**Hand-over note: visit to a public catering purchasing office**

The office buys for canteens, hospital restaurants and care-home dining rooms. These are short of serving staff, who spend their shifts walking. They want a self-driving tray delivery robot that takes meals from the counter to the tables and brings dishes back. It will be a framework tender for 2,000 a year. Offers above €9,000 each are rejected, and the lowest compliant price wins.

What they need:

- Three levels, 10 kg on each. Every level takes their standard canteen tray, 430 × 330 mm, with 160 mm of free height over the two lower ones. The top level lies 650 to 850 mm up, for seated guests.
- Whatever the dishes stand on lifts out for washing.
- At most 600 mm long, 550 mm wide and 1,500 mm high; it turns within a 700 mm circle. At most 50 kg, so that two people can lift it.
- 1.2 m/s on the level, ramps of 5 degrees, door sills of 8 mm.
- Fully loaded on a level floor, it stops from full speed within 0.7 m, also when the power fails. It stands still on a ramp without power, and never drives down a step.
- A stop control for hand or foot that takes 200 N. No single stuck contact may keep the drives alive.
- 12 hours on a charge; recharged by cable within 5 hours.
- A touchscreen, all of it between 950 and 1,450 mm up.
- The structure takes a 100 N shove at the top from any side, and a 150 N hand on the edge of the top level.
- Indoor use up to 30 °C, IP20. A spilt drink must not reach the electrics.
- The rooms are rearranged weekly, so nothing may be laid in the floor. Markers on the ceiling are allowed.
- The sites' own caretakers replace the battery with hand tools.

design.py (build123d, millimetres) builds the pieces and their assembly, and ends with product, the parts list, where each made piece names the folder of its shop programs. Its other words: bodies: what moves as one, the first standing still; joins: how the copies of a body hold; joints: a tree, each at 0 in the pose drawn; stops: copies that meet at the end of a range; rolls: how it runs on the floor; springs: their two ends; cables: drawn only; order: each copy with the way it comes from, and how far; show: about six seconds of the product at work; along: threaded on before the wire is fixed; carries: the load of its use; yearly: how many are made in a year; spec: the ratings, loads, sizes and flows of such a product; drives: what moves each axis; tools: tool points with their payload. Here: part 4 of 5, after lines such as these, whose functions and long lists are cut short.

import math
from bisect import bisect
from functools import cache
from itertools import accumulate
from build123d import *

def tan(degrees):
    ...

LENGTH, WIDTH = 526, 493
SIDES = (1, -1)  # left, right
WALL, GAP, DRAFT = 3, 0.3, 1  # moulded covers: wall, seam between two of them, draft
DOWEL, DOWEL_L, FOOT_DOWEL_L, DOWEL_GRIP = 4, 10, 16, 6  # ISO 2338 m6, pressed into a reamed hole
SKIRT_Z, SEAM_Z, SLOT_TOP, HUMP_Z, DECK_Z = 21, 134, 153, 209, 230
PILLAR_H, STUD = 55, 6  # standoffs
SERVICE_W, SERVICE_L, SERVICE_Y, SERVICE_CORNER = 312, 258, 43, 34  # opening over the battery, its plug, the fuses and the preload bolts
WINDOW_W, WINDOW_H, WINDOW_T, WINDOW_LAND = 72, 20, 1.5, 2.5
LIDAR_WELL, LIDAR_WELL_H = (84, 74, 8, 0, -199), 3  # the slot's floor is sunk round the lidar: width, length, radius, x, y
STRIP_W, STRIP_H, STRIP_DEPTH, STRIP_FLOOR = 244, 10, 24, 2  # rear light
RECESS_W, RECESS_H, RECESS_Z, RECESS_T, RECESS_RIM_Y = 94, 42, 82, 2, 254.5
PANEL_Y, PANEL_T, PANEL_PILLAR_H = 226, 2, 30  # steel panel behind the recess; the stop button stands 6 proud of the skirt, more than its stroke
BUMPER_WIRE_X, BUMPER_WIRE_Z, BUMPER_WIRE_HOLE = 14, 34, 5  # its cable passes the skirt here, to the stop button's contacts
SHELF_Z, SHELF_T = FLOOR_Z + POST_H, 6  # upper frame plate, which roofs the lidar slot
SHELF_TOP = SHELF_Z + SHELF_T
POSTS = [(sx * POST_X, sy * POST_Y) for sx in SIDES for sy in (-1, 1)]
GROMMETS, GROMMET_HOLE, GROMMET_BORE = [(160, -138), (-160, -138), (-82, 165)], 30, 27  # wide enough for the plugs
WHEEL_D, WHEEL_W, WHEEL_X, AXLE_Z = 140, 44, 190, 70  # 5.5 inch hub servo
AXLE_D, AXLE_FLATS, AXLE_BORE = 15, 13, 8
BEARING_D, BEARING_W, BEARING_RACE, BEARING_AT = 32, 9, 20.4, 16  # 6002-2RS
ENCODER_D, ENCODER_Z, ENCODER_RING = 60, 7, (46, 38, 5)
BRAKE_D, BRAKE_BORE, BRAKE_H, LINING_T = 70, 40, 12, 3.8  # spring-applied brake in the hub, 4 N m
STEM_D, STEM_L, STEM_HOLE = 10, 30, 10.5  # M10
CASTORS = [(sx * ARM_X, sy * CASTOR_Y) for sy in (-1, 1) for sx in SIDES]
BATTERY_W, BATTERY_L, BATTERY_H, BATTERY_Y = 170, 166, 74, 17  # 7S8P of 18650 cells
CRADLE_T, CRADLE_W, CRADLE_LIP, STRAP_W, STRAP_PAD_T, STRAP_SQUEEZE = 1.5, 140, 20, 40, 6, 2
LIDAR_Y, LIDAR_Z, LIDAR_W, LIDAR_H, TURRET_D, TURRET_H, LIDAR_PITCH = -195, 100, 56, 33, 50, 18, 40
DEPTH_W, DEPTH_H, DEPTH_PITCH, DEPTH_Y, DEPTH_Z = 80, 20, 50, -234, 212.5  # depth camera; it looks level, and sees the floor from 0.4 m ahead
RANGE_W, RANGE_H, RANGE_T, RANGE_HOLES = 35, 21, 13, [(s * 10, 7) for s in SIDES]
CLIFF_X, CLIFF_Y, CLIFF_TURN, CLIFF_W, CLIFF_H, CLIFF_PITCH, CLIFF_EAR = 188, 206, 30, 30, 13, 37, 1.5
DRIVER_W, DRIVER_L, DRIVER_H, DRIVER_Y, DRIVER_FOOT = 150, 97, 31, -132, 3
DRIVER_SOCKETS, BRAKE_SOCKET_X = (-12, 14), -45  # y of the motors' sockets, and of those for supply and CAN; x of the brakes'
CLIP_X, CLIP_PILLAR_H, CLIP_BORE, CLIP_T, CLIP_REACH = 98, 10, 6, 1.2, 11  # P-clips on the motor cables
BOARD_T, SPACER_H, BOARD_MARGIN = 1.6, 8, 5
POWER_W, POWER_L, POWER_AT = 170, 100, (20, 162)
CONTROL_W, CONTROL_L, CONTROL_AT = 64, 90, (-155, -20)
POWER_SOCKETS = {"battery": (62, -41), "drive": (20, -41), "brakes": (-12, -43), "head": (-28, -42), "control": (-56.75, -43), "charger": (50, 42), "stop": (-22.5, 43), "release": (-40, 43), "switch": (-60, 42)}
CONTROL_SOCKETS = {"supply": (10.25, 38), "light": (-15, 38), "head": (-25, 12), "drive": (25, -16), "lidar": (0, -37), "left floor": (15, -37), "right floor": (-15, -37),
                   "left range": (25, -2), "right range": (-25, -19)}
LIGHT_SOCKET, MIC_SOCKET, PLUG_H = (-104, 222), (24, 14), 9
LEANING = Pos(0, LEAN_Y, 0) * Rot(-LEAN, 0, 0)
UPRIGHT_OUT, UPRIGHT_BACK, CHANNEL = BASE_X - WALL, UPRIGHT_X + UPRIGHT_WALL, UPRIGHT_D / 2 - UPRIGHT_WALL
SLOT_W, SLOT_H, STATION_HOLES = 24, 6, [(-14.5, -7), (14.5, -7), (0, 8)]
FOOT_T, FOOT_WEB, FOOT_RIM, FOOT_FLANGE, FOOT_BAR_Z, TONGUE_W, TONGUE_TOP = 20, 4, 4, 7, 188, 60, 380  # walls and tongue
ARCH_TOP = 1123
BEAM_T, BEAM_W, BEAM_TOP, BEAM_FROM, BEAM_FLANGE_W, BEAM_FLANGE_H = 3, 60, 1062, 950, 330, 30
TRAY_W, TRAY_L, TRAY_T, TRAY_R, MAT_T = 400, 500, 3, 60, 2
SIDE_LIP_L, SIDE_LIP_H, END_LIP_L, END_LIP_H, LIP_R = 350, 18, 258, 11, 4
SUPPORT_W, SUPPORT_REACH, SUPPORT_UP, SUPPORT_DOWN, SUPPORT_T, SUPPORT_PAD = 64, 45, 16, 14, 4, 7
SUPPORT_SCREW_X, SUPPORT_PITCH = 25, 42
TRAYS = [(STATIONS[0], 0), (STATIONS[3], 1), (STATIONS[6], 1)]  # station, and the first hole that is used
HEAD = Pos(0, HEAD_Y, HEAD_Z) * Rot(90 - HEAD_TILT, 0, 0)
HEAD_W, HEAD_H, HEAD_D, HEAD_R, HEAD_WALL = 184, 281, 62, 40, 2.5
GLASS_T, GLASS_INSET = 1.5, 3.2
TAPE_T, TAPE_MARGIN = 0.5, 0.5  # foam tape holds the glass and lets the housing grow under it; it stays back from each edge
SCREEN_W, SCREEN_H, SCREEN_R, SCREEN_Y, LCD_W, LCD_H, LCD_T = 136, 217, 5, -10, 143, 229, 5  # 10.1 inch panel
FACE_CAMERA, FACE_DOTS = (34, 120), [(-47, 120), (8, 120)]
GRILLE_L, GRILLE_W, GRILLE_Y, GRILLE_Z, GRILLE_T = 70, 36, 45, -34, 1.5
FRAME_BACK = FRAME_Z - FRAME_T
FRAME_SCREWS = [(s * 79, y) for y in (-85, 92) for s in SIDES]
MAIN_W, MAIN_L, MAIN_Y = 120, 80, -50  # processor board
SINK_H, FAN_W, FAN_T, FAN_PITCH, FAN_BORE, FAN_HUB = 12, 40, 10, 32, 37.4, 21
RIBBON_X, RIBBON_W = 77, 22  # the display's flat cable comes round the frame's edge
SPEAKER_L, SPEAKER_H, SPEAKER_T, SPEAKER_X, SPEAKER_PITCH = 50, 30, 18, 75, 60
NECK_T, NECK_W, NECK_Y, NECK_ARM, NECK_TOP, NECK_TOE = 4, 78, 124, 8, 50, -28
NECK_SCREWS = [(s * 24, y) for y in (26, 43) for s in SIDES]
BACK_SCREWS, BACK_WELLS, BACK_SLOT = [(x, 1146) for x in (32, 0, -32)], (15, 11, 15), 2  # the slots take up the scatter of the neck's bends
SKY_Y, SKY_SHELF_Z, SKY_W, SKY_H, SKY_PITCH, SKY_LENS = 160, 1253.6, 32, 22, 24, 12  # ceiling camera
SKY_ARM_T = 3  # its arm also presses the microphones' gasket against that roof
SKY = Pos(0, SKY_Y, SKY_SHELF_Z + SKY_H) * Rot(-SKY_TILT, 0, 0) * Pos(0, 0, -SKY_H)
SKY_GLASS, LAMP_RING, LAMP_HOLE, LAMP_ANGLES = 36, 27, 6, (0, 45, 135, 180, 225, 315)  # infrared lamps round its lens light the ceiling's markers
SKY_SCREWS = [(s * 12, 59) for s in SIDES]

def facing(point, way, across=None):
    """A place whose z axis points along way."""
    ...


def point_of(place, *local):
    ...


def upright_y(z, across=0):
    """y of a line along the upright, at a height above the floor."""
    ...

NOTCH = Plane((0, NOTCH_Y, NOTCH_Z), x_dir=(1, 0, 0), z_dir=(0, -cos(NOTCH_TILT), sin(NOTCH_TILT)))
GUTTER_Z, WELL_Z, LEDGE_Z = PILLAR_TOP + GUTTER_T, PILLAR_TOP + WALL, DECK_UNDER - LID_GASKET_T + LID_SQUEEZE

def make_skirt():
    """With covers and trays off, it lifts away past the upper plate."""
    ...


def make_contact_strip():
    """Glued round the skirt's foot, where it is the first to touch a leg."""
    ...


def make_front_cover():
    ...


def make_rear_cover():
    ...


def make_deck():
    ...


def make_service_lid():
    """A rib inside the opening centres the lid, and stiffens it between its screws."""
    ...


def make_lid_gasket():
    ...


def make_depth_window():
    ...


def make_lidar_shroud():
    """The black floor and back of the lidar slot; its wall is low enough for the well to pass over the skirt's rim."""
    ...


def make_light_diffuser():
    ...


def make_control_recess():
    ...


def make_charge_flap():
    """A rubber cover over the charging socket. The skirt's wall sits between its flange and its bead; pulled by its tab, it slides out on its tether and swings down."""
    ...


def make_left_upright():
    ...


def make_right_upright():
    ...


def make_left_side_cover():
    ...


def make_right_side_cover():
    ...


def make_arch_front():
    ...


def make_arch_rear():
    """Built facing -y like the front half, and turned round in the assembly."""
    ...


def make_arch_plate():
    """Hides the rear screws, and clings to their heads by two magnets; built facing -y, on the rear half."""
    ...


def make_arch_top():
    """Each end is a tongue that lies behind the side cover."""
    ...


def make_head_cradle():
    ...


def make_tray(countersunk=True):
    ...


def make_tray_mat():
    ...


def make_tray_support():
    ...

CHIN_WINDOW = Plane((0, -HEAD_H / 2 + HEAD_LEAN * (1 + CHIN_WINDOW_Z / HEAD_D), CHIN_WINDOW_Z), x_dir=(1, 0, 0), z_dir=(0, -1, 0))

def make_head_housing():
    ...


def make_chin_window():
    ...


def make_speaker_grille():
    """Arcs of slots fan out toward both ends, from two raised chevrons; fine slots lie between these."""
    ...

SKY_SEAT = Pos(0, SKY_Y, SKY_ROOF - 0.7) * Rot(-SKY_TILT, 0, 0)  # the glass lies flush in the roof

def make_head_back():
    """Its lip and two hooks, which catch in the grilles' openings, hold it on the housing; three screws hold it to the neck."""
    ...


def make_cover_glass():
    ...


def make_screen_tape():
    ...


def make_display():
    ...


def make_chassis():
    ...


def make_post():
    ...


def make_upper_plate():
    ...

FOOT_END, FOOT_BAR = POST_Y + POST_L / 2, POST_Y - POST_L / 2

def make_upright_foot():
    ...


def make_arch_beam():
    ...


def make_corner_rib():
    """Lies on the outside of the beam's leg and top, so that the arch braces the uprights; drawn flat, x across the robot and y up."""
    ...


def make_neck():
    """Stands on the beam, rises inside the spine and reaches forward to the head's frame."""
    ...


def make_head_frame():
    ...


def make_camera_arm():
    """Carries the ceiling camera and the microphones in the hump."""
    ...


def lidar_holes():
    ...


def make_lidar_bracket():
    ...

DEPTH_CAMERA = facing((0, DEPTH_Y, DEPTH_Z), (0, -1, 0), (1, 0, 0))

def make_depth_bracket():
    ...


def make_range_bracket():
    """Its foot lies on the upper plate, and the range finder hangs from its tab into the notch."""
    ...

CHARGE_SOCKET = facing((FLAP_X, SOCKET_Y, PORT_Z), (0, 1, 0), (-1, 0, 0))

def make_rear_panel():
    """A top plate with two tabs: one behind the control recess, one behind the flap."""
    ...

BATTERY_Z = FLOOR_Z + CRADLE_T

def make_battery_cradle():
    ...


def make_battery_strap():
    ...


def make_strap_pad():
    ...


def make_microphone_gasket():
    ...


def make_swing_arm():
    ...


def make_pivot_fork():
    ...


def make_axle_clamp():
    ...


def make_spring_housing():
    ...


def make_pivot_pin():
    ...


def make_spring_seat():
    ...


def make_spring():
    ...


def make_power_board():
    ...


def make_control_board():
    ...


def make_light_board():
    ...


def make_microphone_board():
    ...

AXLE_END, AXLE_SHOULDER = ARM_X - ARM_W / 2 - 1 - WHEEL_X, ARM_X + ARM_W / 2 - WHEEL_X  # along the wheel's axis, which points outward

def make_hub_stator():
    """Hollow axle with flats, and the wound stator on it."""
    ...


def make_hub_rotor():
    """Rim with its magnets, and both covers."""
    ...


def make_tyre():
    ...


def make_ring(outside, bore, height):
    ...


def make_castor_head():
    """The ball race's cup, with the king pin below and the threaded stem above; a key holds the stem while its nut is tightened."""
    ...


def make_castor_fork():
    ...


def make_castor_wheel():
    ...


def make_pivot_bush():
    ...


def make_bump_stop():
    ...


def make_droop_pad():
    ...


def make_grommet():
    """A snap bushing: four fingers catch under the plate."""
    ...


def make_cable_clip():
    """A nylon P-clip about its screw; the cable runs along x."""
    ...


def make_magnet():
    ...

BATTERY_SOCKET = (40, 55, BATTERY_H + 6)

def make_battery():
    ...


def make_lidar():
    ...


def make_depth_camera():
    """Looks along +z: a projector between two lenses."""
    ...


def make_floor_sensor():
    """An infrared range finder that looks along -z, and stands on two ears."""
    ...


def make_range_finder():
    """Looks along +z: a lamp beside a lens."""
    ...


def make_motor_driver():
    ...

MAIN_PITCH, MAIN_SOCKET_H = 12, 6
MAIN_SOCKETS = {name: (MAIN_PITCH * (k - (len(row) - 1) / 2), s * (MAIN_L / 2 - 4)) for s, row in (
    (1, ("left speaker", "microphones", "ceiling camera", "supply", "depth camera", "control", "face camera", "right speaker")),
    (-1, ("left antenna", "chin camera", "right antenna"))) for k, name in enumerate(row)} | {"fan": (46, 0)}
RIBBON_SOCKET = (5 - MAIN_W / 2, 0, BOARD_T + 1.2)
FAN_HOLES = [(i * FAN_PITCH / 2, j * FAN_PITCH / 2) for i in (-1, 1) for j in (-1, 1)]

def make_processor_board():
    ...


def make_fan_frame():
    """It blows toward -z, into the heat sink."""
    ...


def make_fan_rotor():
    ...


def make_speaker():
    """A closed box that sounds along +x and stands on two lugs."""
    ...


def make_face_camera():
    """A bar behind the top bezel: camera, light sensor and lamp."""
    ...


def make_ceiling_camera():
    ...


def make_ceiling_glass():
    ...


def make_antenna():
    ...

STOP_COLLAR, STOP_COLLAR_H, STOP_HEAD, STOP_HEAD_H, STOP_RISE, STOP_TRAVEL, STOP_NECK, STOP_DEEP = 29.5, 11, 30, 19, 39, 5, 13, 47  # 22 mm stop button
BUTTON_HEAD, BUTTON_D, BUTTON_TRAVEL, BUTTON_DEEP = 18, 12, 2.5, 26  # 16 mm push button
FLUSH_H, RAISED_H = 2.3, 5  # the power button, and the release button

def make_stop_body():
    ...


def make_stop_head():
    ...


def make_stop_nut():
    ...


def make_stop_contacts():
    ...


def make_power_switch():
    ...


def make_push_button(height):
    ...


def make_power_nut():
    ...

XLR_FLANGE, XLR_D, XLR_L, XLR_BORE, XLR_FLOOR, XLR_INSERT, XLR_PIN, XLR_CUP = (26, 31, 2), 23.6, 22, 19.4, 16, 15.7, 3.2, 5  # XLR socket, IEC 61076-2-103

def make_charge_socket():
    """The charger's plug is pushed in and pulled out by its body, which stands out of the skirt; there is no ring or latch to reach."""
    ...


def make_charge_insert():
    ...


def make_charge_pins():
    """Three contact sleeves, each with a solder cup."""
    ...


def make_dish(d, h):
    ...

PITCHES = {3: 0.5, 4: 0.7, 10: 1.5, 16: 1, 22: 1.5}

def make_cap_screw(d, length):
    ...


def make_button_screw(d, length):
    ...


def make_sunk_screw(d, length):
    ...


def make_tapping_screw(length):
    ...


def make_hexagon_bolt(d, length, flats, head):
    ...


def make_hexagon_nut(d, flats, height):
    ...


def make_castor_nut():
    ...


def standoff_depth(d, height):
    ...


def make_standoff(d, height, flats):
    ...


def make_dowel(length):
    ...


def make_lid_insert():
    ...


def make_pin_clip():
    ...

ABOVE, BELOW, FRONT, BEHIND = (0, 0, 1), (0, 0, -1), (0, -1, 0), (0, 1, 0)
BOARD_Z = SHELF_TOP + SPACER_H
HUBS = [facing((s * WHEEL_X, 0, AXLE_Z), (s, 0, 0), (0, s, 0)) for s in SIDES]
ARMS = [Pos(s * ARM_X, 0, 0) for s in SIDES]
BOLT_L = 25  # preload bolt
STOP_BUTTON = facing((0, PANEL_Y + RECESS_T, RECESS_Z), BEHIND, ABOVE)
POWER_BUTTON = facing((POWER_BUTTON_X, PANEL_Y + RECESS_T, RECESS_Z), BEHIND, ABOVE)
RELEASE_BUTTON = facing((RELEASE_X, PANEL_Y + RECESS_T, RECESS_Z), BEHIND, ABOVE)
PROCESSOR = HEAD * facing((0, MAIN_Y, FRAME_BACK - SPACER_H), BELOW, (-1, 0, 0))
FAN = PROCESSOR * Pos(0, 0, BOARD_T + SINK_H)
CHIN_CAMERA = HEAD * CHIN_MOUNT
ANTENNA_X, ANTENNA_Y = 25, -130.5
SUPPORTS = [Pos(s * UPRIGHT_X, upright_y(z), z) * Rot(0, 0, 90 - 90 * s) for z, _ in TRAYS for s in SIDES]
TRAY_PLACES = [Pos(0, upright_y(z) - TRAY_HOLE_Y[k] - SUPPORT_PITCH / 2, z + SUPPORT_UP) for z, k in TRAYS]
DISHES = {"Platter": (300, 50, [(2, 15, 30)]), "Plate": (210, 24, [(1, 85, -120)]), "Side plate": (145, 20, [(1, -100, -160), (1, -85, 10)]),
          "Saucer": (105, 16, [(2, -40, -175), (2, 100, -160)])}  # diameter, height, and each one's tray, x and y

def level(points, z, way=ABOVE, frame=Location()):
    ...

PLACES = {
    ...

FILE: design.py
    "Camera arm screw": level(SKY_SCREWS, FRAME_BACK - SKY_ARM_T, BELOW, HEAD),
    "Ceiling camera screw": level([(s * SKY_PITCH / 2, 0) for s in SIDES], -SKY_ARM_T, BELOW, SKY),
    "Microphone screw": level([(0, s * SKY_PITCH / 2) for s in SIDES], SKY_H + BOARD_T, ABOVE, SKY),
    "Frame screw": level(FRAME_SCREWS, FRAME_BACK, BELOW, HEAD),
    "Head screw": level(NECK_SCREWS, FRAME_BACK - NECK_T, BELOW, HEAD),
    "Head back screw": [facing((x, NECK_Y + WALL, z), BEHIND) for x, z in BACK_SCREWS],
    "Support screw": [support * facing((-SUPPORT_T, y, z), (-1, 0, 0)) for support in SUPPORTS for y, z in STATION_HOLES],
    "Tray screw": [support * Pos(-SUPPORT_SCREW_X, s * SUPPORT_PITCH / 2, SUPPORT_UP + TRAY_T) for support in SUPPORTS for s in (-1, 1)],
    **{name: [Pos(x, y, TRAYS[k][0] + SUPPORT_UP + TRAY_T + MAT_T) for k, x, y in spots] for name, (_, _, spots) in DISHES.items()},
}

if __name__ == "__main__":
    castor_head, castor_fork, castor_wheel, post, foot = make_castor_head(), make_castor_fork(), make_castor_wheel(), make_post(), make_upright_foot()
    housing, arm, clamp, bush, pin, clip = make_spring_housing(), make_swing_arm(), make_axle_clamp(), make_pivot_bush(), make_pivot_pin(), make_pin_clip()
    spring, seat, bump_stop, droop_pad, grommet = make_spring(), make_spring_seat(), make_bump_stop(), make_droop_pad(), make_grommet()
    stator, rotor, tyre, depth_camera = make_hub_stator(), make_hub_rotor(), make_tyre(), make_depth_camera()
    speaker, grille, antenna, support, tray, mat = make_speaker(), make_speaker_grille(), make_antenna(), make_tray_support(), make_tray(), make_tray_mat()
    pillar, short_pillar, clip_pillar, spacer = make_standoff(4, PILLAR_H, 7), make_standoff(4, PANEL_PILLAR_H, 7), make_standoff(4, CLIP_PILLAR_H, 7), make_standoff(3, SPACER_H, 5.5)
    bolt, nut, cable_clip, magnet = make_hexagon_bolt(8, BOLT_L, 13, 5.3), make_hexagon_nut(8, 13, 6.8), make_cable_clip(), make_magnet()
    fork, dowel, long_dowel, floor_sensor, insert, rib = make_pivot_fork(), make_dowel(DOWEL_L), make_dowel(FOOT_DOWEL_L), make_floor_sensor(), make_lid_insert(), make_corner_rib()
    castor_nut, range_bracket, range_finder = make_castor_nut(), make_range_bracket(), make_range_finder()
    assembly = Compound(children=[
        make_chassis(),  # Chassis-1
        *[place * castor_head for place in PLACES["Castor"]],  # Castor head
        *[place * castor_fork for place in PLACES["Castor"]],  # Castor fork
        *[place * castor_wheel for place in PLACES["Castor"]],  # Castor wheel
        *[place * castor_nut for place in PLACES["Castor nut"]],  # Castor nut
        *[place * post for place in PLACES["Post"]],  # Post
        *[place * make_cap_screw(6, 16) for place in PLACES["Post screw"]],  # Post screw
        *[place * dowel for place in PLACES["Post dowel"]],  # Post dowel
        *[place * long_dowel for place in PLACES["Foot dowel"]],  # Foot dowel
        *[place * dowel for place in PLACES["Chassis dowel"]],  # Chassis dowel
        *[place * fork for place in ARMS],  # Pivot fork
        *[place * make_cap_screw(5, 12) for place in PLACES["Fork screw"]],  # Fork screw
        *[place * droop_pad for place in PLACES["Droop pad"]],  # Droop pad
        *[place * housing for place in ARMS],  # Spring housing
        *[place * arm for place in ARMS],  # Swing arm
        *[place * bush for place in PLACES["Pivot bush"]],  # Pivot bush
        *[place * pin for place in PLACES["Pivot pin"]],  # Pivot pin
        *[place * clip for place in PLACES["Pin clip"]],  # Pin clip
        *[place * spring for place in PLACES["Spring"]],  # Spring
        *[place * make_cap_screw(10, 10) for place in PLACES["Spring"]],  # Spring peg
        *[place * seat for place in PLACES["Spring seat"]],  # Spring seat
        *[place * bolt for place in PLACES["Preload bolt"]],  # Preload bolt
        *[place * nut for place in PLACES["Lock nut"]],  # Lock nut
        *[place * bump_stop for place in PLACES["Bump stop"]],  # Bump stop
        *[place * stator for place in HUBS],  # Hub stator
        *[place * rotor for place in HUBS],  # Hub rotor
        *[place * tyre for place in HUBS],  # Tyre
        *[place * make_ring(BEARING_RACE, AXLE_D, BEARING_W) for place in PLACES["Hub bearing"]],  # Hub bearing inner ring
        *[place * make_ring(BEARING_D, BEARING_RACE + 0.1, BEARING_W) for place in PLACES["Hub bearing"]],  # Hub bearing outer ring
        *[place * Pos(0, 0, ENCODER_Z) * make_ring(ENCODER_D, BEARING_RACE - 0.8, BOARD_T) for place in HUBS],  # Encoder board
        *[place * Pos(0, 0, ENCODER_Z + 3) * make_ring(*ENCODER_RING) for place in HUBS],  # Encoder magnet
        *[place * Pos(0, 0, -3 - BRAKE_H) * make_ring(BRAKE_D, BRAKE_BORE, BRAKE_H) for place in HUBS],  # Brake magnet
        *[place * Pos(0, 0, 3 - WHEEL_W / 2) * make_ring(BRAKE_D, BRAKE_BORE, LINING_T) for place in HUBS],  # Brake lining
        *[place * clamp for place in PLACES["Axle clamp"]],  # Axle clamp
        *[place * make_cap_screw(5, 16) for place in PLACES["Clamp screw"]],  # Clamp screw
        *[place * make_cap_screw(5, 10) for place in PLACES["Housing screw"]],  # Housing screw
        make_lidar_bracket(),  # Lidar bracket-1
        Pos(0, LIDAR_Y, LIDAR_Z) * make_lidar(),  # Lidar-1
        *[place * make_button_screw(3, 6) for place in PLACES["Lidar screw"]],  # Lidar screw
        *[place * make_button_screw(4, 6) for place in PLACES["Lidar bracket screw"]],  # Lidar bracket screw
        *[place * floor_sensor for place in PLACES["Floor sensor"]],  # Floor sensor
        *[place * make_button_screw(3, 6) for place in PLACES["Floor sensor screw"]],  # Floor sensor screw
        *[place * short_pillar for place in PLACES["Panel pillar"]],  # Panel pillar
        make_rear_panel(),  # Rear panel-1
        make_control_recess(),  # Control recess-1
        STOP_BUTTON * make_stop_body(),  # Stop button body-1
        STOP_BUTTON * make_stop_head(),  # Stop button head-1
        STOP_BUTTON * Pos(0, 0, -RECESS_T) * make_stop_nut(),  # Stop button nut-1
        STOP_BUTTON * make_stop_contacts(),  # Stop button contacts-1
        POWER_BUTTON * make_power_switch(),  # Power switch-1
        POWER_BUTTON * make_push_button(FLUSH_H),  # Power button-1
        POWER_BUTTON * Pos(0, 0, -RECESS_T) * make_power_nut(),  # Power switch nut-1
        RELEASE_BUTTON * make_power_switch(),  # Release switch-1
        RELEASE_BUTTON * make_push_button(RAISED_H),  # Release button-1
        RELEASE_BUTTON * Pos(0, 0, -RECESS_T) * make_power_nut(),  # Release switch nut-1
        CHARGE_SOCKET * make_charge_socket(),  # Charge socket-1
        CHARGE_SOCKET * make_charge_insert(),  # Charge insert-1
        CHARGE_SOCKET * make_charge_pins(),  # Charge pins-1
        *[place * make_sunk_screw(3, 8) for place in PLACES["Socket screw"]],  # Socket screw
        *[place * make_button_screw(4, 8) for place in PLACES["Panel screw"]],  # Panel screw
        *[place * pillar for place in PLACES["Skirt pillar"]],  # Skirt pillar
        make_skirt(),  # Skirt-1
        make_contact_strip(),  # Contact strip-1
        make_charge_flap(),  # Charge flap-1
        make_lidar_shroud(),  # Lidar shroud-1
        *[place * make_button_screw(4, 12) for place in PLACES["Skirt screw"]],  # Skirt screw
        *[place * range_bracket for place in PLACES["Range bracket"]],  # Range bracket
        *[place * range_finder for place in PLACES["Range finder"]],  # Range finder
        *[place * make_button_screw(3, 6) for place in PLACES["Range finder screw"]],  # Range finder screw
        *[place * make_button_screw(4, 8) for place in PLACES["Range bracket screw"]],  # Range bracket screw
        make_light_diffuser(),  # Light diffuser-1
        Pos(0, 0, SEAM_Z + STRIP_FLOOR) * make_light_board(),  # Light board-1
        *[place * make_tapping_screw(13) for place in PLACES["Light screw"]],  # Light screw
        make_upper_plate(),  # Upper plate-1
        *[place * grommet for place in PLACES["Grommet"]],  # Grommet
        *[place * foot for place in PLACES["Upright foot"]],  # Upright foot
        *[place * make_cap_screw(6, 25) for place in PLACES["Foot screw"]],  # Foot screw
        make_battery_cradle(),  # Battery cradle-1
        Pos(0, BATTERY_Y, BATTERY_Z) * make_battery(),  # Battery-1
        Pos(0, BATTERY_Y, BATTERY_Z + BATTERY_H - STRAP_SQUEEZE) * make_strap_pad(),  # Strap pad-1
        make_battery_strap(),  # Battery strap-1
        *[place * make_button_screw(4, 8) for place in PLACES["Strap screw"]],  # Strap screw
        *[place * spacer for place in PLACES["Board spacer"]],  # Board spacer
        Pos(*POWER_AT, BOARD_Z) * make_power_board(),  # Power board-1
        Pos(*CONTROL_AT, BOARD_Z) * make_control_board(),  # Control board-1
        *[place * make_button_screw(3, 6) for place in PLACES["Board screw"]],  # Board screw
        Pos(0, DRIVER_Y, SHELF_TOP) * make_motor_driver(),  # Motor driver-1
        *[place * make_button_screw(4, 8) for place in PLACES["Driver screw"]],  # Driver screw
        *[place * clip_pillar for place in PLACES["Clip pillar"]],  # Clip pillar
        *[place * cable_clip for place in PLACES["Cable clip"]],  # Cable clip
        *[place * make_button_screw(4, 8) for place in PLACES["Clip screw"]],  # Clip screw
        *[place * dowel for place in PLACES["Depth dowel"]],  # Depth dowel
        make_depth_bracket(),  # Depth bracket-1
        *[place * depth_camera for place in PLACES["Depth camera"]],  # Depth camera
        *[place * make_button_screw(3, 6) for place in PLACES["Depth camera screw"]],  # Depth camera screw
        *[place * make_button_screw(3, 8) for place in PLACES["Chin camera screw"]],  # Chin camera screw
        *[place * make_button_screw(4, 8) for place in PLACES["Depth bracket screw"]],  # Depth bracket screw
        *[place * pillar for place in PLACES["Cover pillar"]],  # Cover pillar
        make_front_cover(),  # Front cover-1
        Location(NOTCH.offset(-WINDOW_T)) * make_depth_window(),  # Depth window-1
        make_rear_cover(),  # Rear cover-1
        *[place * make_button_screw(4, 16) for place in PLACES["Cover screw"]],  # Cover screw
        *[place * pillar for place in PLACES["Deck pillar"]],  # Deck pillar
        make_deck(),  # Deck-1
        *[place * make_button_screw(4, 10) for place in PLACES["Deck screw"]],  # Deck screw
        *[place * insert for place in PLACES["Lid insert"]],  # Lid insert
        Pos(0, SERVICE_Y, LEDGE_Z) * make_lid_gasket(),  # Lid gasket-1
        make_service_lid(),  # Service lid-1
        *[place * make_sunk_screw(3, 8) for place in PLACES["Lid screw"]],  # Lid screw
        LEANING * make_left_upright(),  # Left upright-1
        LEANING * make_right_upright(),  # Right upright-1
        *[place * make_button_screw(5, 25) for place in PLACES["Upright screw"]],  # Upright screw
        *[place * make_sunk_screw(4, 10) for place in PLACES["Front screw"]],  # Front screw
        LEANING * make_arch_beam(),  # Arch beam-1
        *[place * rib for place in PLACES["Corner rib"]],  # Corner rib
        *[place * make_button_screw(5, 8) for place in PLACES["Beam screw"]],  # Beam screw
        make_neck(),  # Neck-1
        *[place * make_button_screw(4, 8) for place in PLACES["Neck screw"]],  # Neck screw
        LEANING * make_arch_front(),  # Arch front-1
        LEANING * make_head_cradle(),  # Head cradle-1
        *[place * make_button_screw(3, 25) for place in PLACES["Cradle screw"]],  # Cradle screw
        LEANING * Rot(0, 0, 180) * make_arch_rear(),  # Arch rear-1
        *[place * make_sunk_screw(4, 8) for place in PLACES["Arch screw"]],  # Arch screw
        LEANING * Rot(0, 0, 180) * make_arch_plate(),  # Arch plate-1
        *[place * magnet for place in PLACES["Magnet"]],  # Magnet
        LEANING * make_arch_top(),  # Arch top-1
        HEAD * make_head_housing(),  # Head housing-1
        HEAD * Pos(0, 0, -GLASS_T - TAPE_T) * make_screen_tape(),  # Screen tape-1
        HEAD * make_cover_glass(),  # Cover glass-1
        HEAD * make_display(),  # Display-1
        HEAD * make_face_camera(),  # Face camera-1
        *[place * antenna for place in PLACES["Antenna"]],  # Antenna
        *[place * grille for place in PLACES["Speaker grille"]],  # Speaker grille
        HEAD * Location(CHIN_WINDOW.offset(-WINDOW_T)) * make_chin_window(),  # Chin window-1
        HEAD * make_head_frame(),  # Head frame-1
        *[place * spacer for place in PLACES["Processor spacer"]],  # Processor spacer
        PROCESSOR * make_processor_board(),  # Processor board-1
        *[place * make_button_screw(3, 6) for place in PLACES["Processor screw"]],  # Processor screw
        FAN * make_fan_frame(),  # Fan frame-1
        FAN * make_fan_rotor(),  # Fan rotor-1
        *[place * make_button_screw(3, 16) for place in PLACES["Fan screw"]],  # Fan screw
        *[place * speaker for place in PLACES["Speaker"]],  # Speaker
        *[place * make_button_screw(3, 6) for place in PLACES["Speaker screw"]],  # Speaker screw
        make_camera_arm(),  # Camera arm-1
        *[place * make_button_screw(3, 8) for place in PLACES["Camera arm screw"]],  # Camera arm screw
        SKY * make_ceiling_camera(),  # Ceiling camera-1
        *[place * make_button_screw(3, 8) for place in PLACES["Ceiling camera screw"]],  # Ceiling camera screw
        SKY * Pos(0, 0, SKY_H) * make_microphone_board(),  # Microphone board-1
        *[place * make_button_screw(3, 6) for place in PLACES["Microphone screw"]],  # Microphone screw
        SKY * Pos(0, 0, SKY_H + BOARD_T) * make_microphone_gasket(),  # Microphone gasket-1
        *[place * make_tapping_screw(13) for place in PLACES["Frame screw"]],  # Frame screw
        *[place * make_button_screw(4, 8) for place in PLACES["Head screw"]],  # Head screw
        make_head_back(),  # Head back-1
        SKY_SEAT * make_ceiling_glass(),  # Ceiling glass-1
        *[place * make_button_screw(4, 8) for place in PLACES["Head back screw"]],  # Head back screw
        LEANING * make_left_side_cover(),  # Left side cover-1
        LEANING * make_right_side_cover(),  # Right side cover-1
        *[place * support for place in SUPPORTS],  # Tray support
        *[place * make_cap_screw(4, 8) for place in PLACES["Support screw"]],  # Support screw
        *[place * tray for place in TRAY_PLACES],  # Tray
        *[place * make_sunk_screw(4, 10) for place in PLACES["Tray screw"]],  # Tray screw
        *[place * Pos(0, 0, TRAY_T) * mat for place in TRAY_PLACES],  # Tray mat
        *[place * make_dish(*DISHES["Platter"][:2]) for place in PLACES["Platter"]],  # Platter
        *[place * make_dish(*DISHES["Plate"][:2]) for place in PLACES["Plate"]],  # Plate
        *[place * make_dish(*DISHES["Side plate"][:2]) for place in PLACES["Side plate"]],  # Side plate
        *[place * make_dish(*DISHES["Saucer"][:2]) for place in PLACES["Saucer"]],  # Saucer
    ])


# ---------------------------------------------------------------- the product
GREY, WHITE, BLACK = "#6e6e70", "#f2f2f4", "#2b2b2d"
HUB_MOTOR = "5.5 inch hub servo motor 24 V 150 W with 4096-count encoder and spring-applied brake 4 N m 24 V 5 W, IP65"
CASTOR = "swivel castor with threaded stem M10 x 30, 65 x 24 polyurethane, 85 high, 50 kg"
STOP_SWITCH = "emergency stop button 22 mm, 30 mm head, twist release, 3 NC"
PUSH_SWITCHES = {"Power": "panel push button 16 mm, latching, flush, changeover, 3 A", "Release": "panel push button 16 mm, momentary, raised, changeover, 3 A"}
XLR = "XLR charging socket without latch, D size, 3 poles, 50 V, 16 A"
COOLER = "axial fan 40 x 40 x 10, 12 V, 11 m3/h"
TOUCHSCREEN = "10.1 inch touchscreen 1920 x 1200 with bonded cover glass, 3.3 V 3 W"
HANDS = ("left", "right")


def made(material, finish, *names):
    return {name: {"folder": name.lower().replace(" ", "_"), "material": material, "finish": finish} for name in names}


def standard(size, *names, **more):
    return {name: {"bought": size, **more} for name in names}


def unit(name, material, finish, grams, *threads, **more):
    return {"bought": name, "material": material, "finish": finish, "grams": grams, **({"threads": list(threads)} if threads else {}), **more}


def thread(d, start, end, x=0, y=0, male=False):
    return {"male": male, "d": d, "pitch": PITCHES[d], "from": [x, y, start], "to": [x, y, end]}


def standoff(d, height, flats, grams):
    return unit(f"male-female hexagon standoff M{d} x {height} + {STUD}, {flats} across flats, brass", "brass", "brass", grams,
                thread(d, -1.5 * PITCHES[d], -STUD, male=True), thread(d, height, height - standoff_depth(d, height)))


def named(name, *numbers):
    """Copies of a piece: those with the given numbers, or all of them."""
    return [f"{name}-{k}" for k in numbers or range(1, len(PLACES.get(name, "1")) + 1)]


def share(name, k, shares=2):
    """The k-th of several equal shares of a piece's copies."""
    size = len(PLACES[name]) // shares
    return named(name)[(k - 1) * size:k * size]


def way_of(place, *local):
    return tuple(Vector(point_of(place, *local)) - place.position)


def put(copies, way=None, travel=30):
    step = {"put": named(copies) if isinstance(copies, str) and copies[0] != "@" else [copies] if isinstance(copies, str) else copies}
    return {**step, "from": list(way), "travel": travel} if way else step


def screw_in(name, *numbers, travel=30):
    """Steps for screws, each along its own axis."""
    ways = {}
    for copy in named(name, *numbers):
        ways.setdefault(tuple(round(v, 5) for v in way_of(PLACES[name][int(copy.split("-")[1]) - 1], 0, 0, 1)), []).append(copy)
    return [put(copies, way, travel) for way, copies in ways.items()]


UP_THE_UPRIGHT, ARCH_FRONT, ARCH_BEHIND = way_of(LEANING, *ABOVE), way_of(LEANING, *FRONT), way_of(LEANING, *BEHIND)
FACE_ON, HEAD_BEHIND = way_of(HEAD, *ABOVE), way_of(HEAD, *BELOW)


def hub_fixed(k):
    return [f"Hub stator-{k}", f"Encoder board-{k}", f"Brake magnet-{k}", *named("Hub bearing inner ring", 2 * k - 1, 2 * k)]

def hub_turning(k):
    return [f"Hub rotor-{k}", f"Tyre-{k}", f"Encoder magnet-{k}", f"Brake lining-{k}", *named("Hub bearing outer ring", 2 * k - 1, 2 * k)]


def drive_module(k):
    """Fork, arm and motor are built up aside and set on their dowels; the housing then draws the spring down."""
    arm = [put(named("Swing arm", k)), *screw_in("Pivot bush", 2 * k - 1, 2 * k), put(named("Spring peg", k), ABOVE, 12), put(hub_fixed(k) + hub_turning(k), BELOW, 40),
           put(named("Axle clamp", k), BELOW), *screw_in("Clamp screw", 2 * k - 1, 2 * k), put(named("Pivot fork", k), BELOW), *screw_in("Pivot pin", k, travel=50), put(named("Pin clip", k), ABOVE)]
    bolt = [put(named("Preload bolt", k)), put(named("Lock nut", k), BELOW)]
    housing = [put(named("Spring housing", k)), put(named("Bump stop", k), BELOW, 70), {"group": f"bolt {k}", "steps": bolt}, put(f"@bolt {k}", ABOVE)]
    return [{"group": f"drive {k}", "steps": arm}, put(f"@drive {k}", ABOVE, 100), put(share("Fork screw", k), ABOVE), put(named("Spring", k), ABOVE), put(named("Spring seat", k), ABOVE),
            {"group": f"housing {k}", "steps": housing}, put(f"@housing {k}", ABOVE, 70), put(share("Housing screw", k), ABOVE)]


def castor(k):
    return [put([f"Castor {part}-{k}" for part in ("head", "fork", "wheel")], BELOW, 60), *screw_in("Castor nut", k)]


def range_unit(k):
    steps = [put(named("Range bracket", k)), *screw_in("Range finder", k), *screw_in("Range finder screw", 2 * k - 1, 2 * k)]
    return [{"group": f"range {k}", "steps": steps}, put(f"@range {k}", ABOVE)]


def dowelled_post(k):
    return [{"group": f"post {k}", "steps": [put(named("Post", k)), *screw_in("Post dowel", k), *screw_in("Foot dowel", k)]}, put(f"@post {k}", ABOVE)]


def shelf(k):
    return [put(named("Tray support", 2 * k - 1), (-1, 0, 0)), put(named("Tray support", 2 * k), (1, 0, 0)), *screw_in("Support screw", *range(6 * k - 5, 6 * k + 1), travel=SUPPORT_REACH + 5),
            {"put": named("Tray", k), "path": [[0, 0, 2], [0, -TRAY_L, 0]]}, put(share("Tray screw", k, len(TRAYS)), ABOVE), {"put": named("Tray mat", k), "path": [[0, 0, SIDE_LIP_H], [0, -TRAY_L, 0]]}]


REAR_CONTROLS = [put("Rear panel"), put("Control recess", BEHIND), put(named("Power switch") + named("Power button"), BEHIND, 60), put("Power switch nut", FRONT, 40),
                 put(named("Release switch") + named("Release button"), BEHIND, 60), put("Release switch nut", FRONT, 40),
                 put(named("Charge socket") + named("Charge insert") + named("Charge pins"), BEHIND), *screw_in("Socket screw")]
STOP_STEPS = [put(named("Stop button body") + named("Stop button head"), BEHIND, 50),  # it stands out of the skirt, so it follows it; nut and contacts come up through the chassis
              *[{"put": named(name), "path": [[0, -12, 0], [0, 0, -RECESS_Z]]} for name in ("Stop button nut", "Stop button contacts")]]
HEAD_FRAME = [put("Head frame"), put(named("Depth camera", 2), way_of(CHIN_CAMERA, *ABOVE)), *screw_in("Chin camera screw"), *screw_in("Processor spacer"), put("Processor board", HEAD_BEHIND),
              *screw_in("Processor screw"), put(named("Fan frame") + named("Fan rotor"), HEAD_BEHIND), *screw_in("Fan screw"),
              put("Speaker", HEAD_BEHIND), *screw_in("Speaker screw"), put("Camera arm", HEAD_BEHIND), *screw_in("Camera arm screw"), put("Ceiling camera", way_of(SKY, *ABOVE)),
              *screw_in("Ceiling camera screw"), put("Microphone board", way_of(SKY, *ABOVE)), *screw_in("Microphone screw"), put("Microphone gasket", ABOVE)]
HEAD_STEPS = [put("Head housing"), put("Screen tape", FACE_ON), put(named("Cover glass") + named("Display"), FACE_ON), put("Face camera", HEAD_BEHIND, 70), put("Antenna", HEAD_BEHIND, 70), *screw_in("Speaker grille"),
              put("Chin window", way_of(HEAD, *FRONT)), {"group": "head frame", "steps": HEAD_FRAME}, put("@head frame", HEAD_BEHIND, 70), *screw_in("Frame screw", travel=60)]
ORDER = [
    put("Chassis"), *screw_in("Chassis dowel"), *[step for k in range(1, len(POSTS) + 1) for step in dowelled_post(k)], *screw_in("Post screw"),
    put("Droop pad", ABOVE), *drive_module(1), *drive_module(2), *[step for k in range(1, len(CASTORS) + 1) for step in castor(k)], put("Floor sensor", ABOVE), *screw_in("Floor sensor screw"),
    *screw_in("Panel pillar"), {"group": "rear controls", "steps": REAR_CONTROLS}, put("@rear controls", ABOVE, 60), *screw_in("Panel screw"),
    *screw_in("Skirt pillar"), {"group": "upper plate", "steps": [put("Upper plate"), *screw_in("Depth dowel"), put("Grommet", ABOVE)]}, put("@upper plate", ABOVE, 70),
    put("Upright foot", ABOVE, 70), *screw_in("Foot screw"),
    put("Battery cradle", ABOVE, 100), put("Battery", ABOVE, 100), {"group": "strap", "steps": [put("Battery strap"), put("Strap pad", BELOW, 80)]}, put("@strap", ABOVE, 100), *screw_in("Strap screw", travel=100),
    *screw_in("Board spacer"), put("Power board", ABOVE), put("Control board", ABOVE), *screw_in("Board screw"), put("Motor driver", ABOVE), *screw_in("Driver screw"),
    *screw_in("Clip pillar"), put("Cable clip", ABOVE), *screw_in("Clip screw"),
    {"group": "depth camera", "steps": [put("Depth bracket"), put(named("Depth camera", 1), FRONT), *screw_in("Depth camera screw")]}, put("@depth camera", ABOVE), *screw_in("Depth bracket screw"),
    *screw_in("Cover pillar"), *screw_in("Deck pillar"), put("Skirt", ABOVE, 240), put("Contact strip", ABOVE, 200), {"put": named("Lidar shroud"), "path": [[0, 0, LIDAR_WELL_H + 0.2], [0, -130, 0]]}, *screw_in("Skirt screw"),
    *range_unit(1), *range_unit(2), *screw_in("Range bracket screw"), *STOP_STEPS,
    {"group": "light", "steps": [put("Light diffuser"), put("Light board", ABOVE)]}, put("@light", BEHIND, 50), *screw_in("Light screw"),
    {"group": "lidar", "steps": [put("Lidar bracket"), put("Lidar", ABOVE), *screw_in("Lidar screw")]}, put("@lidar", BELOW, 140), *screw_in("Lidar bracket screw"),
    put("Front cover", ABOVE, 90), put("Depth window", tuple(NOTCH.z_dir)), put("Rear cover", ABOVE, 110), *screw_in("Cover screw"),
    {"group": "deck", "steps": [put("Deck"), *screw_in("Lid insert"), put("Lid gasket", ABOVE)]}, {"put": ["@deck"], "path": [[0, 0, 23], [170 * v for v in UP_THE_UPRIGHT]]}, *screw_in("Deck screw"),
    put("Left upright", UP_THE_UPRIGHT, 190), put("Right upright", UP_THE_UPRIGHT, 190), *screw_in("Upright screw"), *screw_in("Front screw"),
    {"group": "beam", "steps": [put("Arch beam"), put("Corner rib", UP_THE_UPRIGHT, 120), put("Neck", UP_THE_UPRIGHT), *screw_in("Neck screw")]}, put("@beam", UP_THE_UPRIGHT, 80), *screw_in("Beam screw"),
    put("Arch front", ARCH_FRONT, 60), put("Head cradle", ARCH_FRONT), *screw_in("Cradle screw"), put("Arch rear", ARCH_BEHIND, 60), *screw_in("Arch screw"),
    {"group": "plate", "steps": [put("Arch plate"), put("Magnet", ARCH_FRONT)]}, put("@plate", ARCH_BEHIND),
    {"put": named("Arch top"), "path": [[28 * v for v in UP_THE_UPRIGHT], [100 * v for v in ARCH_BEHIND]]},
    {"group": "head", "steps": HEAD_STEPS}, put("@head", FACE_ON, 180), *screw_in("Head screw"), put("Head back", BEHIND, 160), put("Ceiling glass", ABOVE), *screw_in("Head back screw", travel=100),
    put("Left side cover", (1, 0, 0)), put("Right side cover", (-1, 0, 0)), put("Charge flap", BEHIND), put("Service lid", ABOVE), *screw_in("Lid screw"),
    *shelf(1), *shelf(2), *shelf(3), *[put(name, ABOVE, 60) for name in DISHES],
]


def cable(d, colour, *corners, start="frame"):
    """A cable along straight runs, with bends of three diameters' radius or more where there is room."""
    points = [Vector(corner) for corner in corners]
    ways = [(b - a).normalized() for a, b in zip(points, points[1:])]
    room = [(b - a).length * (0.98 if k in (0, len(ways) - 1) else 0.49) for k, (a, b) in enumerate(zip(points, points[1:]))]
    through = [(points[0], ways[0])]
    for k, (come, go) in enumerate(zip(ways, ways[1:])):
        leg = min(3.2 * max(d, 2) * tan(come.get_angle(go) / 2), room[k], room[k + 1])
        through += [(points[k + 1] - come * leg, come), (points[k + 1] + go * leg, go)]
    through.append((points[-1], ways[-1]))
    return {"d": d, "finish": f"{colour} rubber", "through": [["frame" if k else start, list(point), list(way)] for k, (point, way) in enumerate(through)]}


def plug(board, socket, rise):
    """The end of a cable on a board in the base, and the corner above it."""
    (x, y), (u, v) = (POWER_AT, POWER_SOCKETS[socket]) if board == "power" else (CONTROL_AT, CONTROL_SOCKETS[socket])
    return [(x + u, y + v, BOARD_Z + BOARD_T + PLUG_H + z) for z in (0, rise)]


def driver_plug(s, k, out):
    return [(s * (DRIVER_W / 2 - 5 + x), DRIVER_Y + DRIVER_SOCKETS[k], SHELF_TOP + DRIVER_H / 2) for x in (0, out)]


def main_plug(socket, out):
    return [point_of(PROCESSOR, *MAIN_SOCKETS[socket], BOARD_T + MAIN_SOCKET_H + z) for z in (0, out)]


def through_grommet(k, dx, dy, low=20, high=20):
    return [(GROMMETS[k][0] + dx, GROMMETS[k][1] + dy, z) for z in (SHELF_Z - low, SHELF_TOP + high)]


def in_head(*points):
    return [point_of(HEAD, *point) for point in points]


def riser(s, lane, socket):
    """Along the foot's bar, up the upright behind the tongue, over the beam and through the neck to the processor."""
    x, y, level_z = s * (UPRIGHT_BACK + 4 + 5 * lane), TONGUE_W / 2 + 2.2, FOOT_BAR_Z + 2.2
    neck = point_of(PROCESSOR, *MAIN_SOCKETS[socket], 0)[0]
    over = [(x, y, BEAM_TOP - 4 + 3 * lane), (s * 186, y, BEAM_TOP + 6 + 5 * lane), (s * 150, y - 12 - 5 * lane, BEAM_TOP + 24 + 5 * lane), (s * 80, -12 - 5 * lane, BEAM_TOP + 30), (neck, -14 - 6 * lane, BEAM_TOP + 34), (neck, -14, ARCH_TOP + 12)]
    return [(x, FOOT_BAR - 10 + 4 * lane, level_z), (x, upright_y(level_z, y), level_z), *[point_of(LEANING, *point) for point in over], *reversed(main_plug(socket, 28))]


def motor_cable(k, s):
    """Out of the axle in a slack loop, up through a bushing, and through a clip to the driver."""
    axle, x, y = WHEEL_X + AXLE_END, GROMMETS[k - 1][0], DRIVER_Y + DRIVER_SOCKETS[0]
    clip_z = SHELF_TOP + CLIP_PILLAR_H + CLIP_T + CLIP_BORE / 2
    return cable(CLIP_BORE, "black", (s * axle, 0, AXLE_Z), (s * (axle - 18), 0, AXLE_Z), (s * (axle - 18), -24, AXLE_Z + 60), (s * (axle - 8), -84, AXLE_Z + 48), (x, y, AXLE_Z + 48), (x, y, clip_z),
                 (s * (CLIP_X - 12), y, clip_z), driver_plug(s, 0, 0)[0], start=f"{HANDS[k - 1]} arm")


def floor_plug(k, out):
    return [point_of(PLACES["Floor sensor"][k], 0, CLIFF_H / 2 + 4 + y, CLIFF_H / 2) for y in (0, out)]


def range_plug(k, out):
    return [point_of(PLACES["Range finder"][k], 0, RANGE_H / 2 + 3 + y, -RANGE_T / 2) for y in (0, out)]


def lower(corners):
    return list(reversed(corners))


# Supply rails
#   24 V pack: 7S lithium, 21 to 29.4 V, 24 Ah, with protection board and thermistor; 25 A fuse on the power board; charged with 7 A through the XLR socket, a 10 A fuse and a diode.
#   24 V drives, 20 A peak: from the pack through relays K1 and K2 in series. Each coil is fed through one break circuit of the contact strip and one NC contact of the stop button, and is switched by the controller.
#     The controller first closes relay K4, which lets 22 ohm charge the driver (1.3 A), then closes K1 and K2 on about 2 V and opens K4. If the rail isn't up in 0.5 s, it opens K4 and gives up;
#     should K4 stick, a PTC fuse cuts the current. K4's contact is fed through one of these two pairs of strip circuit and button contact, and its coil through the other. With all three open the driver is dead.
#     The controller reads both contacts, the point between the relays and the driver's rail: a stuck relay or contact is found at the next start, and after a stop nothing moves until it is reset on the screen.
#   24 V brakes, 0.42 A: through relay K3, which drops with K2. Switched off, they are fed through the power button's rest contact, the stop button's third contact and the release button:
#     the robot rolls only while that button is held and the stop button is out.
#   24 V switched, 3 A fuse: through the power button to the stop button and both converters.
#   12 V 3 A: converter on the power board; up the left upright to the processor board, which feeds display, cameras, microphones, infrared lamps, speakers and fan.
#   5 V 3 A: converter on the power board; to the control board (3.3 V regulator, inertial unit), and from there to the lidar, the range finders, the floor sensors and the light strip.
# Loads and inputs
#   Left and right hub motor, 15 A peak in the windings and 10 A from the pack, with their encoders and brakes: the two channels of the motor driver, by the cable through each axle.
#   Motor driver: CAN from the control board. Lidar, both range finders (I2C), both floor sensors and light strip: control board. Stop button's, relays' and charger's state: from the power board to the control board.
#   Base depth camera (USB) and control board (CAN): up the right upright to the processor board. Chin, face and ceiling cameras, microphones, speakers, antennas, fan: processor board.
CABLES = [
    cable(7, "red", (BATTERY_SOCKET[0], BATTERY_Y + BATTERY_SOCKET[1], BATTERY_Z + BATTERY_SOCKET[2] - 6), (BATTERY_SOCKET[0], BATTERY_Y + BATTERY_SOCKET[1], 208), *lower(plug("power", "battery", 30))),
    cable(6, "red", *plug("power", "drive", 20), (116, 92, 186), (116, -60, 178), *lower(driver_plug(1, 1, 42))),
    cable(3, "orange", *plug("power", "brakes", 12), (-104, 92, 180), (-104, -56, 176), *[(BRAKE_SOCKET_X, DRIVER_Y + DRIVER_L / 2 + y, SHELF_TOP + DRIVER_H / 2) for y in (20, 4)]),
    motor_cable(1, 1), motor_cable(2, -1),
    cable(5, "grey", *plug("power", "control", 24), *lower(plug("control", "supply", 24))),
    cable(4, "grey", *plug("control", "drive", 20), (-106, -70, 190), *lower(driver_plug(-1, 1, 32))),
    cable(4, "grey", (0, LIDAR_Y + LIDAR_W / 2 + 3, LIDAR_Z + LIDAR_H / 3), (0, -128, LIDAR_Z + LIDAR_H / 3), *through_grommet(1, 1, 7, 26, 46), *lower(plug("control", "lidar", 26))),
    cable(3, "grey", *range_plug(0, 22), (84, -130, 200), (-96, -92, 202), (-128, -56, 206), *lower(plug("control", "left range", 24))),
    cable(3, "grey", *range_plug(1, 15), (-138, -160, 188), (-142, -112, 190), (-180, -84, 190), *lower(plug("control", "right range", 14))),
    cable(3, "grey", *floor_plug(0, 11), (168, 160, 128), (-40, 142, 128), *through_grommet(2, -5, -9.5, 25, 24), (-112, 100, 187), (-114, 10, 188), (-142, -8, 192), *lower(plug("control", "left floor", 20))),
    cable(3, "grey", *floor_plug(1, 11), (-168, 166, 124), *through_grommet(2, -11, 3, 29, 30), (-118, 104, 191), (-120, 14, 193), (-162, -6, 196), *lower(plug("control", "right floor", 18))),
    cable(4, "grey", (LIGHT_SOCKET[0], LIGHT_SOCKET[1] - 3, SEAM_Z + STRIP_FLOOR + BOARD_T + 2), (LIGHT_SOCKET[0], 200, SEAM_Z + STRIP_FLOOR + BOARD_T + 2), *through_grommet(2, -5, 6, 14, 40), (-114, 164, 199), *lower(plug("control", "light", 20))),
    cable(5, "yellow", point_of(STOP_BUTTON, 0, -14, -STOP_DEEP), point_of(STOP_BUTTON, 10, -14, -STOP_DEEP - 26), *through_grommet(2, 7, -2, 40, 46), *lower(plug("power", "stop", 28))),
    cable(4, "yellow", *[point_of(STOP_BUTTON, z, BUMPER_WIRE_X, -STOP_DEEP - out) for z, out in ((0, 0), (0, 15), (BUMPER_WIRE_Z - RECESS_Z, 15))], (BUMPER_WIRE_X, LENGTH / 2 - 1, BUMPER_WIRE_Z)),
    cable(4, "grey", point_of(POWER_BUTTON, 0, 0, -BUTTON_DEEP - 7), point_of(POWER_BUTTON, 0, 0, -BUTTON_DEEP - 33), *through_grommet(2, 4, 5, 56, 34), *lower(plug("power", "switch", 16))),
    cable(3, "orange", point_of(RELEASE_BUTTON, 0, 0, -BUTTON_DEEP - 7), point_of(RELEASE_BUTTON, 0, 0, -BUTTON_DEEP - 60), *through_grommet(2, 1, -8, 34, 40), (-58, 152, 199), *lower(plug("power", "release", 22))),
    cable(5, "red", point_of(CHARGE_SOCKET, 0, 0, -XLR_L - XLR_CUP), point_of(CHARGE_SOCKET, 0, 0, -66), *through_grommet(2, -7, -3, 36, 50), (-20, 160, 210), *lower(plug("power", "charger", 32))),
    cable(4, "red", *plug("power", "head", 26), (90, 142, 202), (170, 118, 194), *riser(1, 0, "supply")),
    cable(4, "grey", *plug("control", "head", 22), (-170, 60, 200), (-180, 106, 192), *riser(-1, 0, "control")),
    cable(4, "black", point_of(DEPTH_CAMERA, -DEPTH_W / 2 - 2, 0, 6 - DEPTH_H), point_of(DEPTH_CAMERA, -DEPTH_W / 2 - 24, 0, 6 - DEPTH_H), (-92, -185, 195), (-190, -120, 200), (-192, 0, 205),
          (-164, 84, 208), (-180, 118, 196), *riser(-1, 1, "depth camera")),
    # The display's flat cable, 140 long, is plugged from behind once the frame is in.
    cable(0.5, "orange", *in_head((3, MAIN_Y, -GLASS_T - LCD_T - 1), (RIBBON_X, MAIN_Y, -GLASS_T - LCD_T - 1), (RIBBON_X, MAIN_Y, -48), (MAIN_W / 2 + 5, MAIN_Y, -48)),
          *[point_of(PROCESSOR, RIBBON_SOCKET[0] - x, *RIBBON_SOCKET[1:]) for x in (10, 3)]),
    cable(1.5, "red", *main_plug("fan", 9), point_of(FAN, FAN_W / 2, 0, 3)),
    *[cable(2, "red", *main_plug(f"{hand} speaker", 10), *in_head((s * 52, GRILLE_Y - 14, -44), (s * (SPEAKER_X - SPEAKER_T / 2), GRILLE_Y - 14, -36))) for hand, s in zip(HANDS, SIDES)],
    *[cable(1.1, "black", *main_plug(f"{hand} antenna", 16), *in_head((s * 52, -108, -48), (s * 54, -124, -16), (s * (ANTENNA_X + 18), ANTENNA_Y, -GLASS_T - HEAD_WALL - 0.5))) for hand, s in zip(HANDS, SIDES)],
    cable(3, "black", *main_plug("chin camera", 23), *in_head((-64, -112, -56)), point_of(CHIN_CAMERA, -DEPTH_W / 2 - 24, 0, 6 - DEPTH_H), point_of(CHIN_CAMERA, -DEPTH_W / 2 - 2, 0, 6 - DEPTH_H)),
    cable(2.5, "black", *main_plug("face camera", 22), *in_head((-48, 0, -56), (-46, FACE_CAMERA[1] - 4, -36), (-40, FACE_CAMERA[1], -GLASS_T - HEAD_WALL - 6))),
    cable(3, "black", *main_plug("ceiling camera", 34), *in_head((48, -6, -68), (48, 60, -74)), point_of(SKY, SKY_W / 2 + 18, -10, 4), point_of(SKY, SKY_W / 2, -8, 8)),
    cable(2.5, "grey", *main_plug("microphones", 22), *in_head((52, -4, -56), (52, 50, -70)), point_of(SKY, *MIC_SOCKET, -8), point_of(SKY, *MIC_SOCKET, SKY_H - 4)),
]


def hinge(name, on, moves, at, axis, **more):
    return {"name": name, "type": "hinge", "on": on, "moves": moves, "at": list(at), "axis": list(axis), **more}


def push(name, place, travel, holds_by):
    """A button: the latch inside its switch holds it, or it springs back from the hand."""
    return {"name": name, "type": "slide", "on": "frame", "moves": name, "at": list(place.position), "axis": list(FRONT), "range": [0, travel], "holds_by": holds_by}


def swivels(angle):
    return {f"castor {k} swivel": angle for k in range(1, len(CASTORS) + 1)}


product = {
    "name": "Restaurant tray delivery robot",
    "yearly": 2000,
    "pieces": {
        **made("PC-ABS", GREY + " plastic", "Skirt", "Front cover", "Arch front", "Arch rear", "Arch plate", "Head housing"),
        **made("PC-ABS", WHITE + " plastic", "Rear cover", "Left side cover", "Right side cover", "Arch top", "Head cradle", "Head back"),
        **made("PC-ABS", BLACK + " plastic", "Deck", "Service lid", "Lidar shroud", "Control recess", "Speaker grille"),
        **made("PC", "#bfe9f5 plastic", "Light diffuser"),
        **made("rubber EPDM", GREY + " rubber", "Charge flap"),
        **made("acrylic", "#1a1a1c plastic", "Depth window", "Chin window"),
        **made("aluminium 6063-T6", GREY + " paint", "Left upright", "Right upright"),
        **made("aluminium 6061-T6", "aluminium", "Post", "Swing arm"),
        **made("aluminium A380", "aluminium", "Upright foot", "Spring housing", "Pivot fork"),
        **made("aluminium A380", BLACK + " paint", "Tray support"),
        **made("aluminium 5052-H32", BLACK + " paint", "Tray"),
        **made("silicone", "#d0483e rubber", "Tray mat"),
        **made("foam", "black foam", "Strap pad", "Microphone gasket", "Lid gasket", "Screen tape"),
        **made("aluminium 5052-H32", "aluminium", "Upper plate", "Head frame"),
        **made("mild steel S235", BLACK + " paint", "Chassis"),
        **made("structural steel S355", "zinc steel", "Axle clamp"),
        **made("mild steel S235", "zinc steel", "Arch beam", "Corner rib", "Neck", "Camera arm", "Lidar bracket", "Depth bracket", "Range bracket", "Rear panel", "Battery cradle", "Battery strap"),
        **made("stainless steel 303", "stainless steel", "Pivot pin", "Spring seat"),
        **made("spring steel", "blackened steel", "Spring"),
        **made("FR4", "green", "Power board", "Control board", "Light board", "Microphone board"),
        "Hub stator": unit(HUB_MOTOR, "steel and copper", "steel", 1350),
        "Hub rotor": unit(HUB_MOTOR, "aluminium", BLACK + " paint", 950),
        "Tyre": unit(HUB_MOTOR, "rubber", "black rubber", 230),
        "Hub bearing inner ring": unit(HUB_MOTOR, "bearing steel", "steel", 11),
        "Hub bearing outer ring": unit(HUB_MOTOR, "bearing steel", "steel", 19),
        "Encoder board": unit(HUB_MOTOR, "FR4", "green", 9),
        "Encoder magnet": unit(HUB_MOTOR, "ferrite", "black", 10),
        "Brake magnet": unit(HUB_MOTOR, "steel and copper", "steel", 230),
        "Brake lining": unit(HUB_MOTOR, "friction lining on aluminium", "dark grey", 28),
        "Castor head": unit(CASTOR, "zinc steel", "zinc steel", 62, thread(STEM_D, 1, STEM_L, male=True)),
        "Castor fork": unit(CASTOR, "zinc steel", "zinc steel", 98),
        "Castor wheel": unit(CASTOR, "polyurethane on polyamide", "grey", 72),
        "Pivot bush": unit("flanged plain bush 10 x 12 x 10, flange 18, plastic", "filled pa6 with solid lubricant", "dark grey plastic", 0.7),
        "Bump stop": unit("rubber buffer 10 x 8, one M4 stud", "rubber", "black rubber", 2, thread(4, 0, 10, male=True)),
        "Grommet": unit("nylon snap bushing for a 30 mm hole, bore 27, 6 mm panel", "PA6", "black plastic", 2.3, flexible=True),
        "Cable clip": unit("nylon P-clip 6 mm, 10 wide, M4, black", "PA6", "black plastic", 0.65, flexible=True),
        "Battery": unit("lithium-ion battery pack 25.2 V 24 Ah, 7S8P, with protection board, thermistor and XT60 socket", "ABS", "#27477a plastic", 3600),
        "Motor driver": unit("two-channel hub servo driver 24 V, 2 x 15 A, CAN, with brake terminals", "aluminium", "aluminium", 430),
        "Lidar": unit("360 degree lidar 5 V 2 W, 25 m", "PC", BLACK + " plastic", 110, *[thread(3, 0, 6, x, y) for x, y in lidar_holes()]),
        "Floor sensor": unit("infrared distance sensor 40 to 300 mm, analogue, 5 V 0.06 W", "ABS", "black plastic", 4),
        "Range finder": unit("time-of-flight range finder 0.2 to 8 m, 100 Hz, I2C, 5 V 0.35 W", "PC", "black plastic", 6, *[thread(3, -RANGE_T, 6 - RANGE_T, x, y) for x, y in RANGE_HOLES]),
        "Depth camera": unit("depth camera, USB, 5 V 2 W", "aluminium", BLACK + " paint", 55, *[thread(3, -DEPTH_H, 6 - DEPTH_H, s * DEPTH_PITCH / 2) for s in SIDES]),
        "Ceiling camera": unit("infrared positioning camera, USB, 5 V 1.5 W", "aluminium", BLACK + " paint", 40, *[thread(3, 0, 6, s * SKY_PITCH / 2) for s in SIDES],
                               *[thread(3, SKY_H, SKY_H - 6, 0, s * SKY_PITCH / 2) for s in SIDES]),
        "Ceiling glass": unit(f"infrared filter glass {SKY_GLASS} x 1", "glass", "#1a1a1c plastic", 2.5),
        "Face camera": unit("camera bar with light sensor and lamp, USB, 5 V 1 W", "FR4", "black plastic", 10),
        "Cover glass": unit(TOUCHSCREEN, "glass", "#141416 plastic", 70),
        "Display": unit(TOUCHSCREEN, "glass", "#0a48d8 plastic", 260),
        "Processor board": unit("eight-core processor board 12 V 10 W with heat sink, Wi-Fi, 4G, CAN and audio amplifier", "FR4", "green", 130,
                                *[thread(3, BOARD_T + SINK_H, BOARD_T + SINK_H - 8, x, y) for x, y in FAN_HOLES]),
        "Fan frame": unit(COOLER, "pbt, glass-filled", "black plastic", 9.9),
        "Fan rotor": unit(COOLER, "pbt, glass-filled, on a steel ring magnet", "dark grey plastic", 6.8),
        "Speaker": unit("boxed speaker 8 ohm 3 W", "ABS", "black plastic", 30),
        "Antenna": unit("self-adhesive antenna 40 x 8, Wi-Fi and 4G", "polyimide", "black plastic", 1),
        "Contact strip": unit("foam contact strip 25 x 24, 20 mm of give, closed ring, two break circuits 24 V 2 A", "polyurethane foam", "black rubber", 400),
        "Stop button body": unit(STOP_SWITCH, "pa6", "black plastic", 14, thread(22, -STOP_NECK, -0.5, male=True)),
        "Stop button head": unit(STOP_SWITCH, "pa6", "red plastic", 9),
        "Stop button nut": unit(STOP_SWITCH, "pa6", "grey plastic", 4, thread(22, -8, -2)),
        "Stop button contacts": unit(STOP_SWITCH, "pa6", "grey plastic", 39),
        **{f"{name} switch": unit(kind, "stainless steel 304", "stainless steel", 13.7, thread(16, 0, -15, male=True)) for name, kind in PUSH_SWITCHES.items()},
        **{f"{name} button": unit(kind, "stainless steel 304", "stainless steel", 2.3) for name, kind in PUSH_SWITCHES.items()},
        **{f"{name} switch nut": unit(kind, "nickel brass", "nickel", 2.4, thread(16, -2, -5)) for name, kind in PUSH_SWITCHES.items()},
        "Charge socket": unit(XLR, "zinc alloy, nickel plated", "nickel", 26),
        "Charge insert": unit(XLR, "polyamide", "black plastic", 5),
        "Charge pins": unit(XLR, "brass, silver plated", "brass", 3),
        **{name: standoff(4, PILLAR_H, 7, 19) for name in ("Skirt pillar", "Cover pillar", "Deck pillar")}, "Panel pillar": standoff(4, PANEL_PILLAR_H, 7, 10), "Clip pillar": standoff(4, CLIP_PILLAR_H, 7, 3.3),
        "Board spacer": standoff(3, SPACER_H, 5.5, 1.8), "Processor spacer": standoff(3, SPACER_H, 5.5, 1.8),
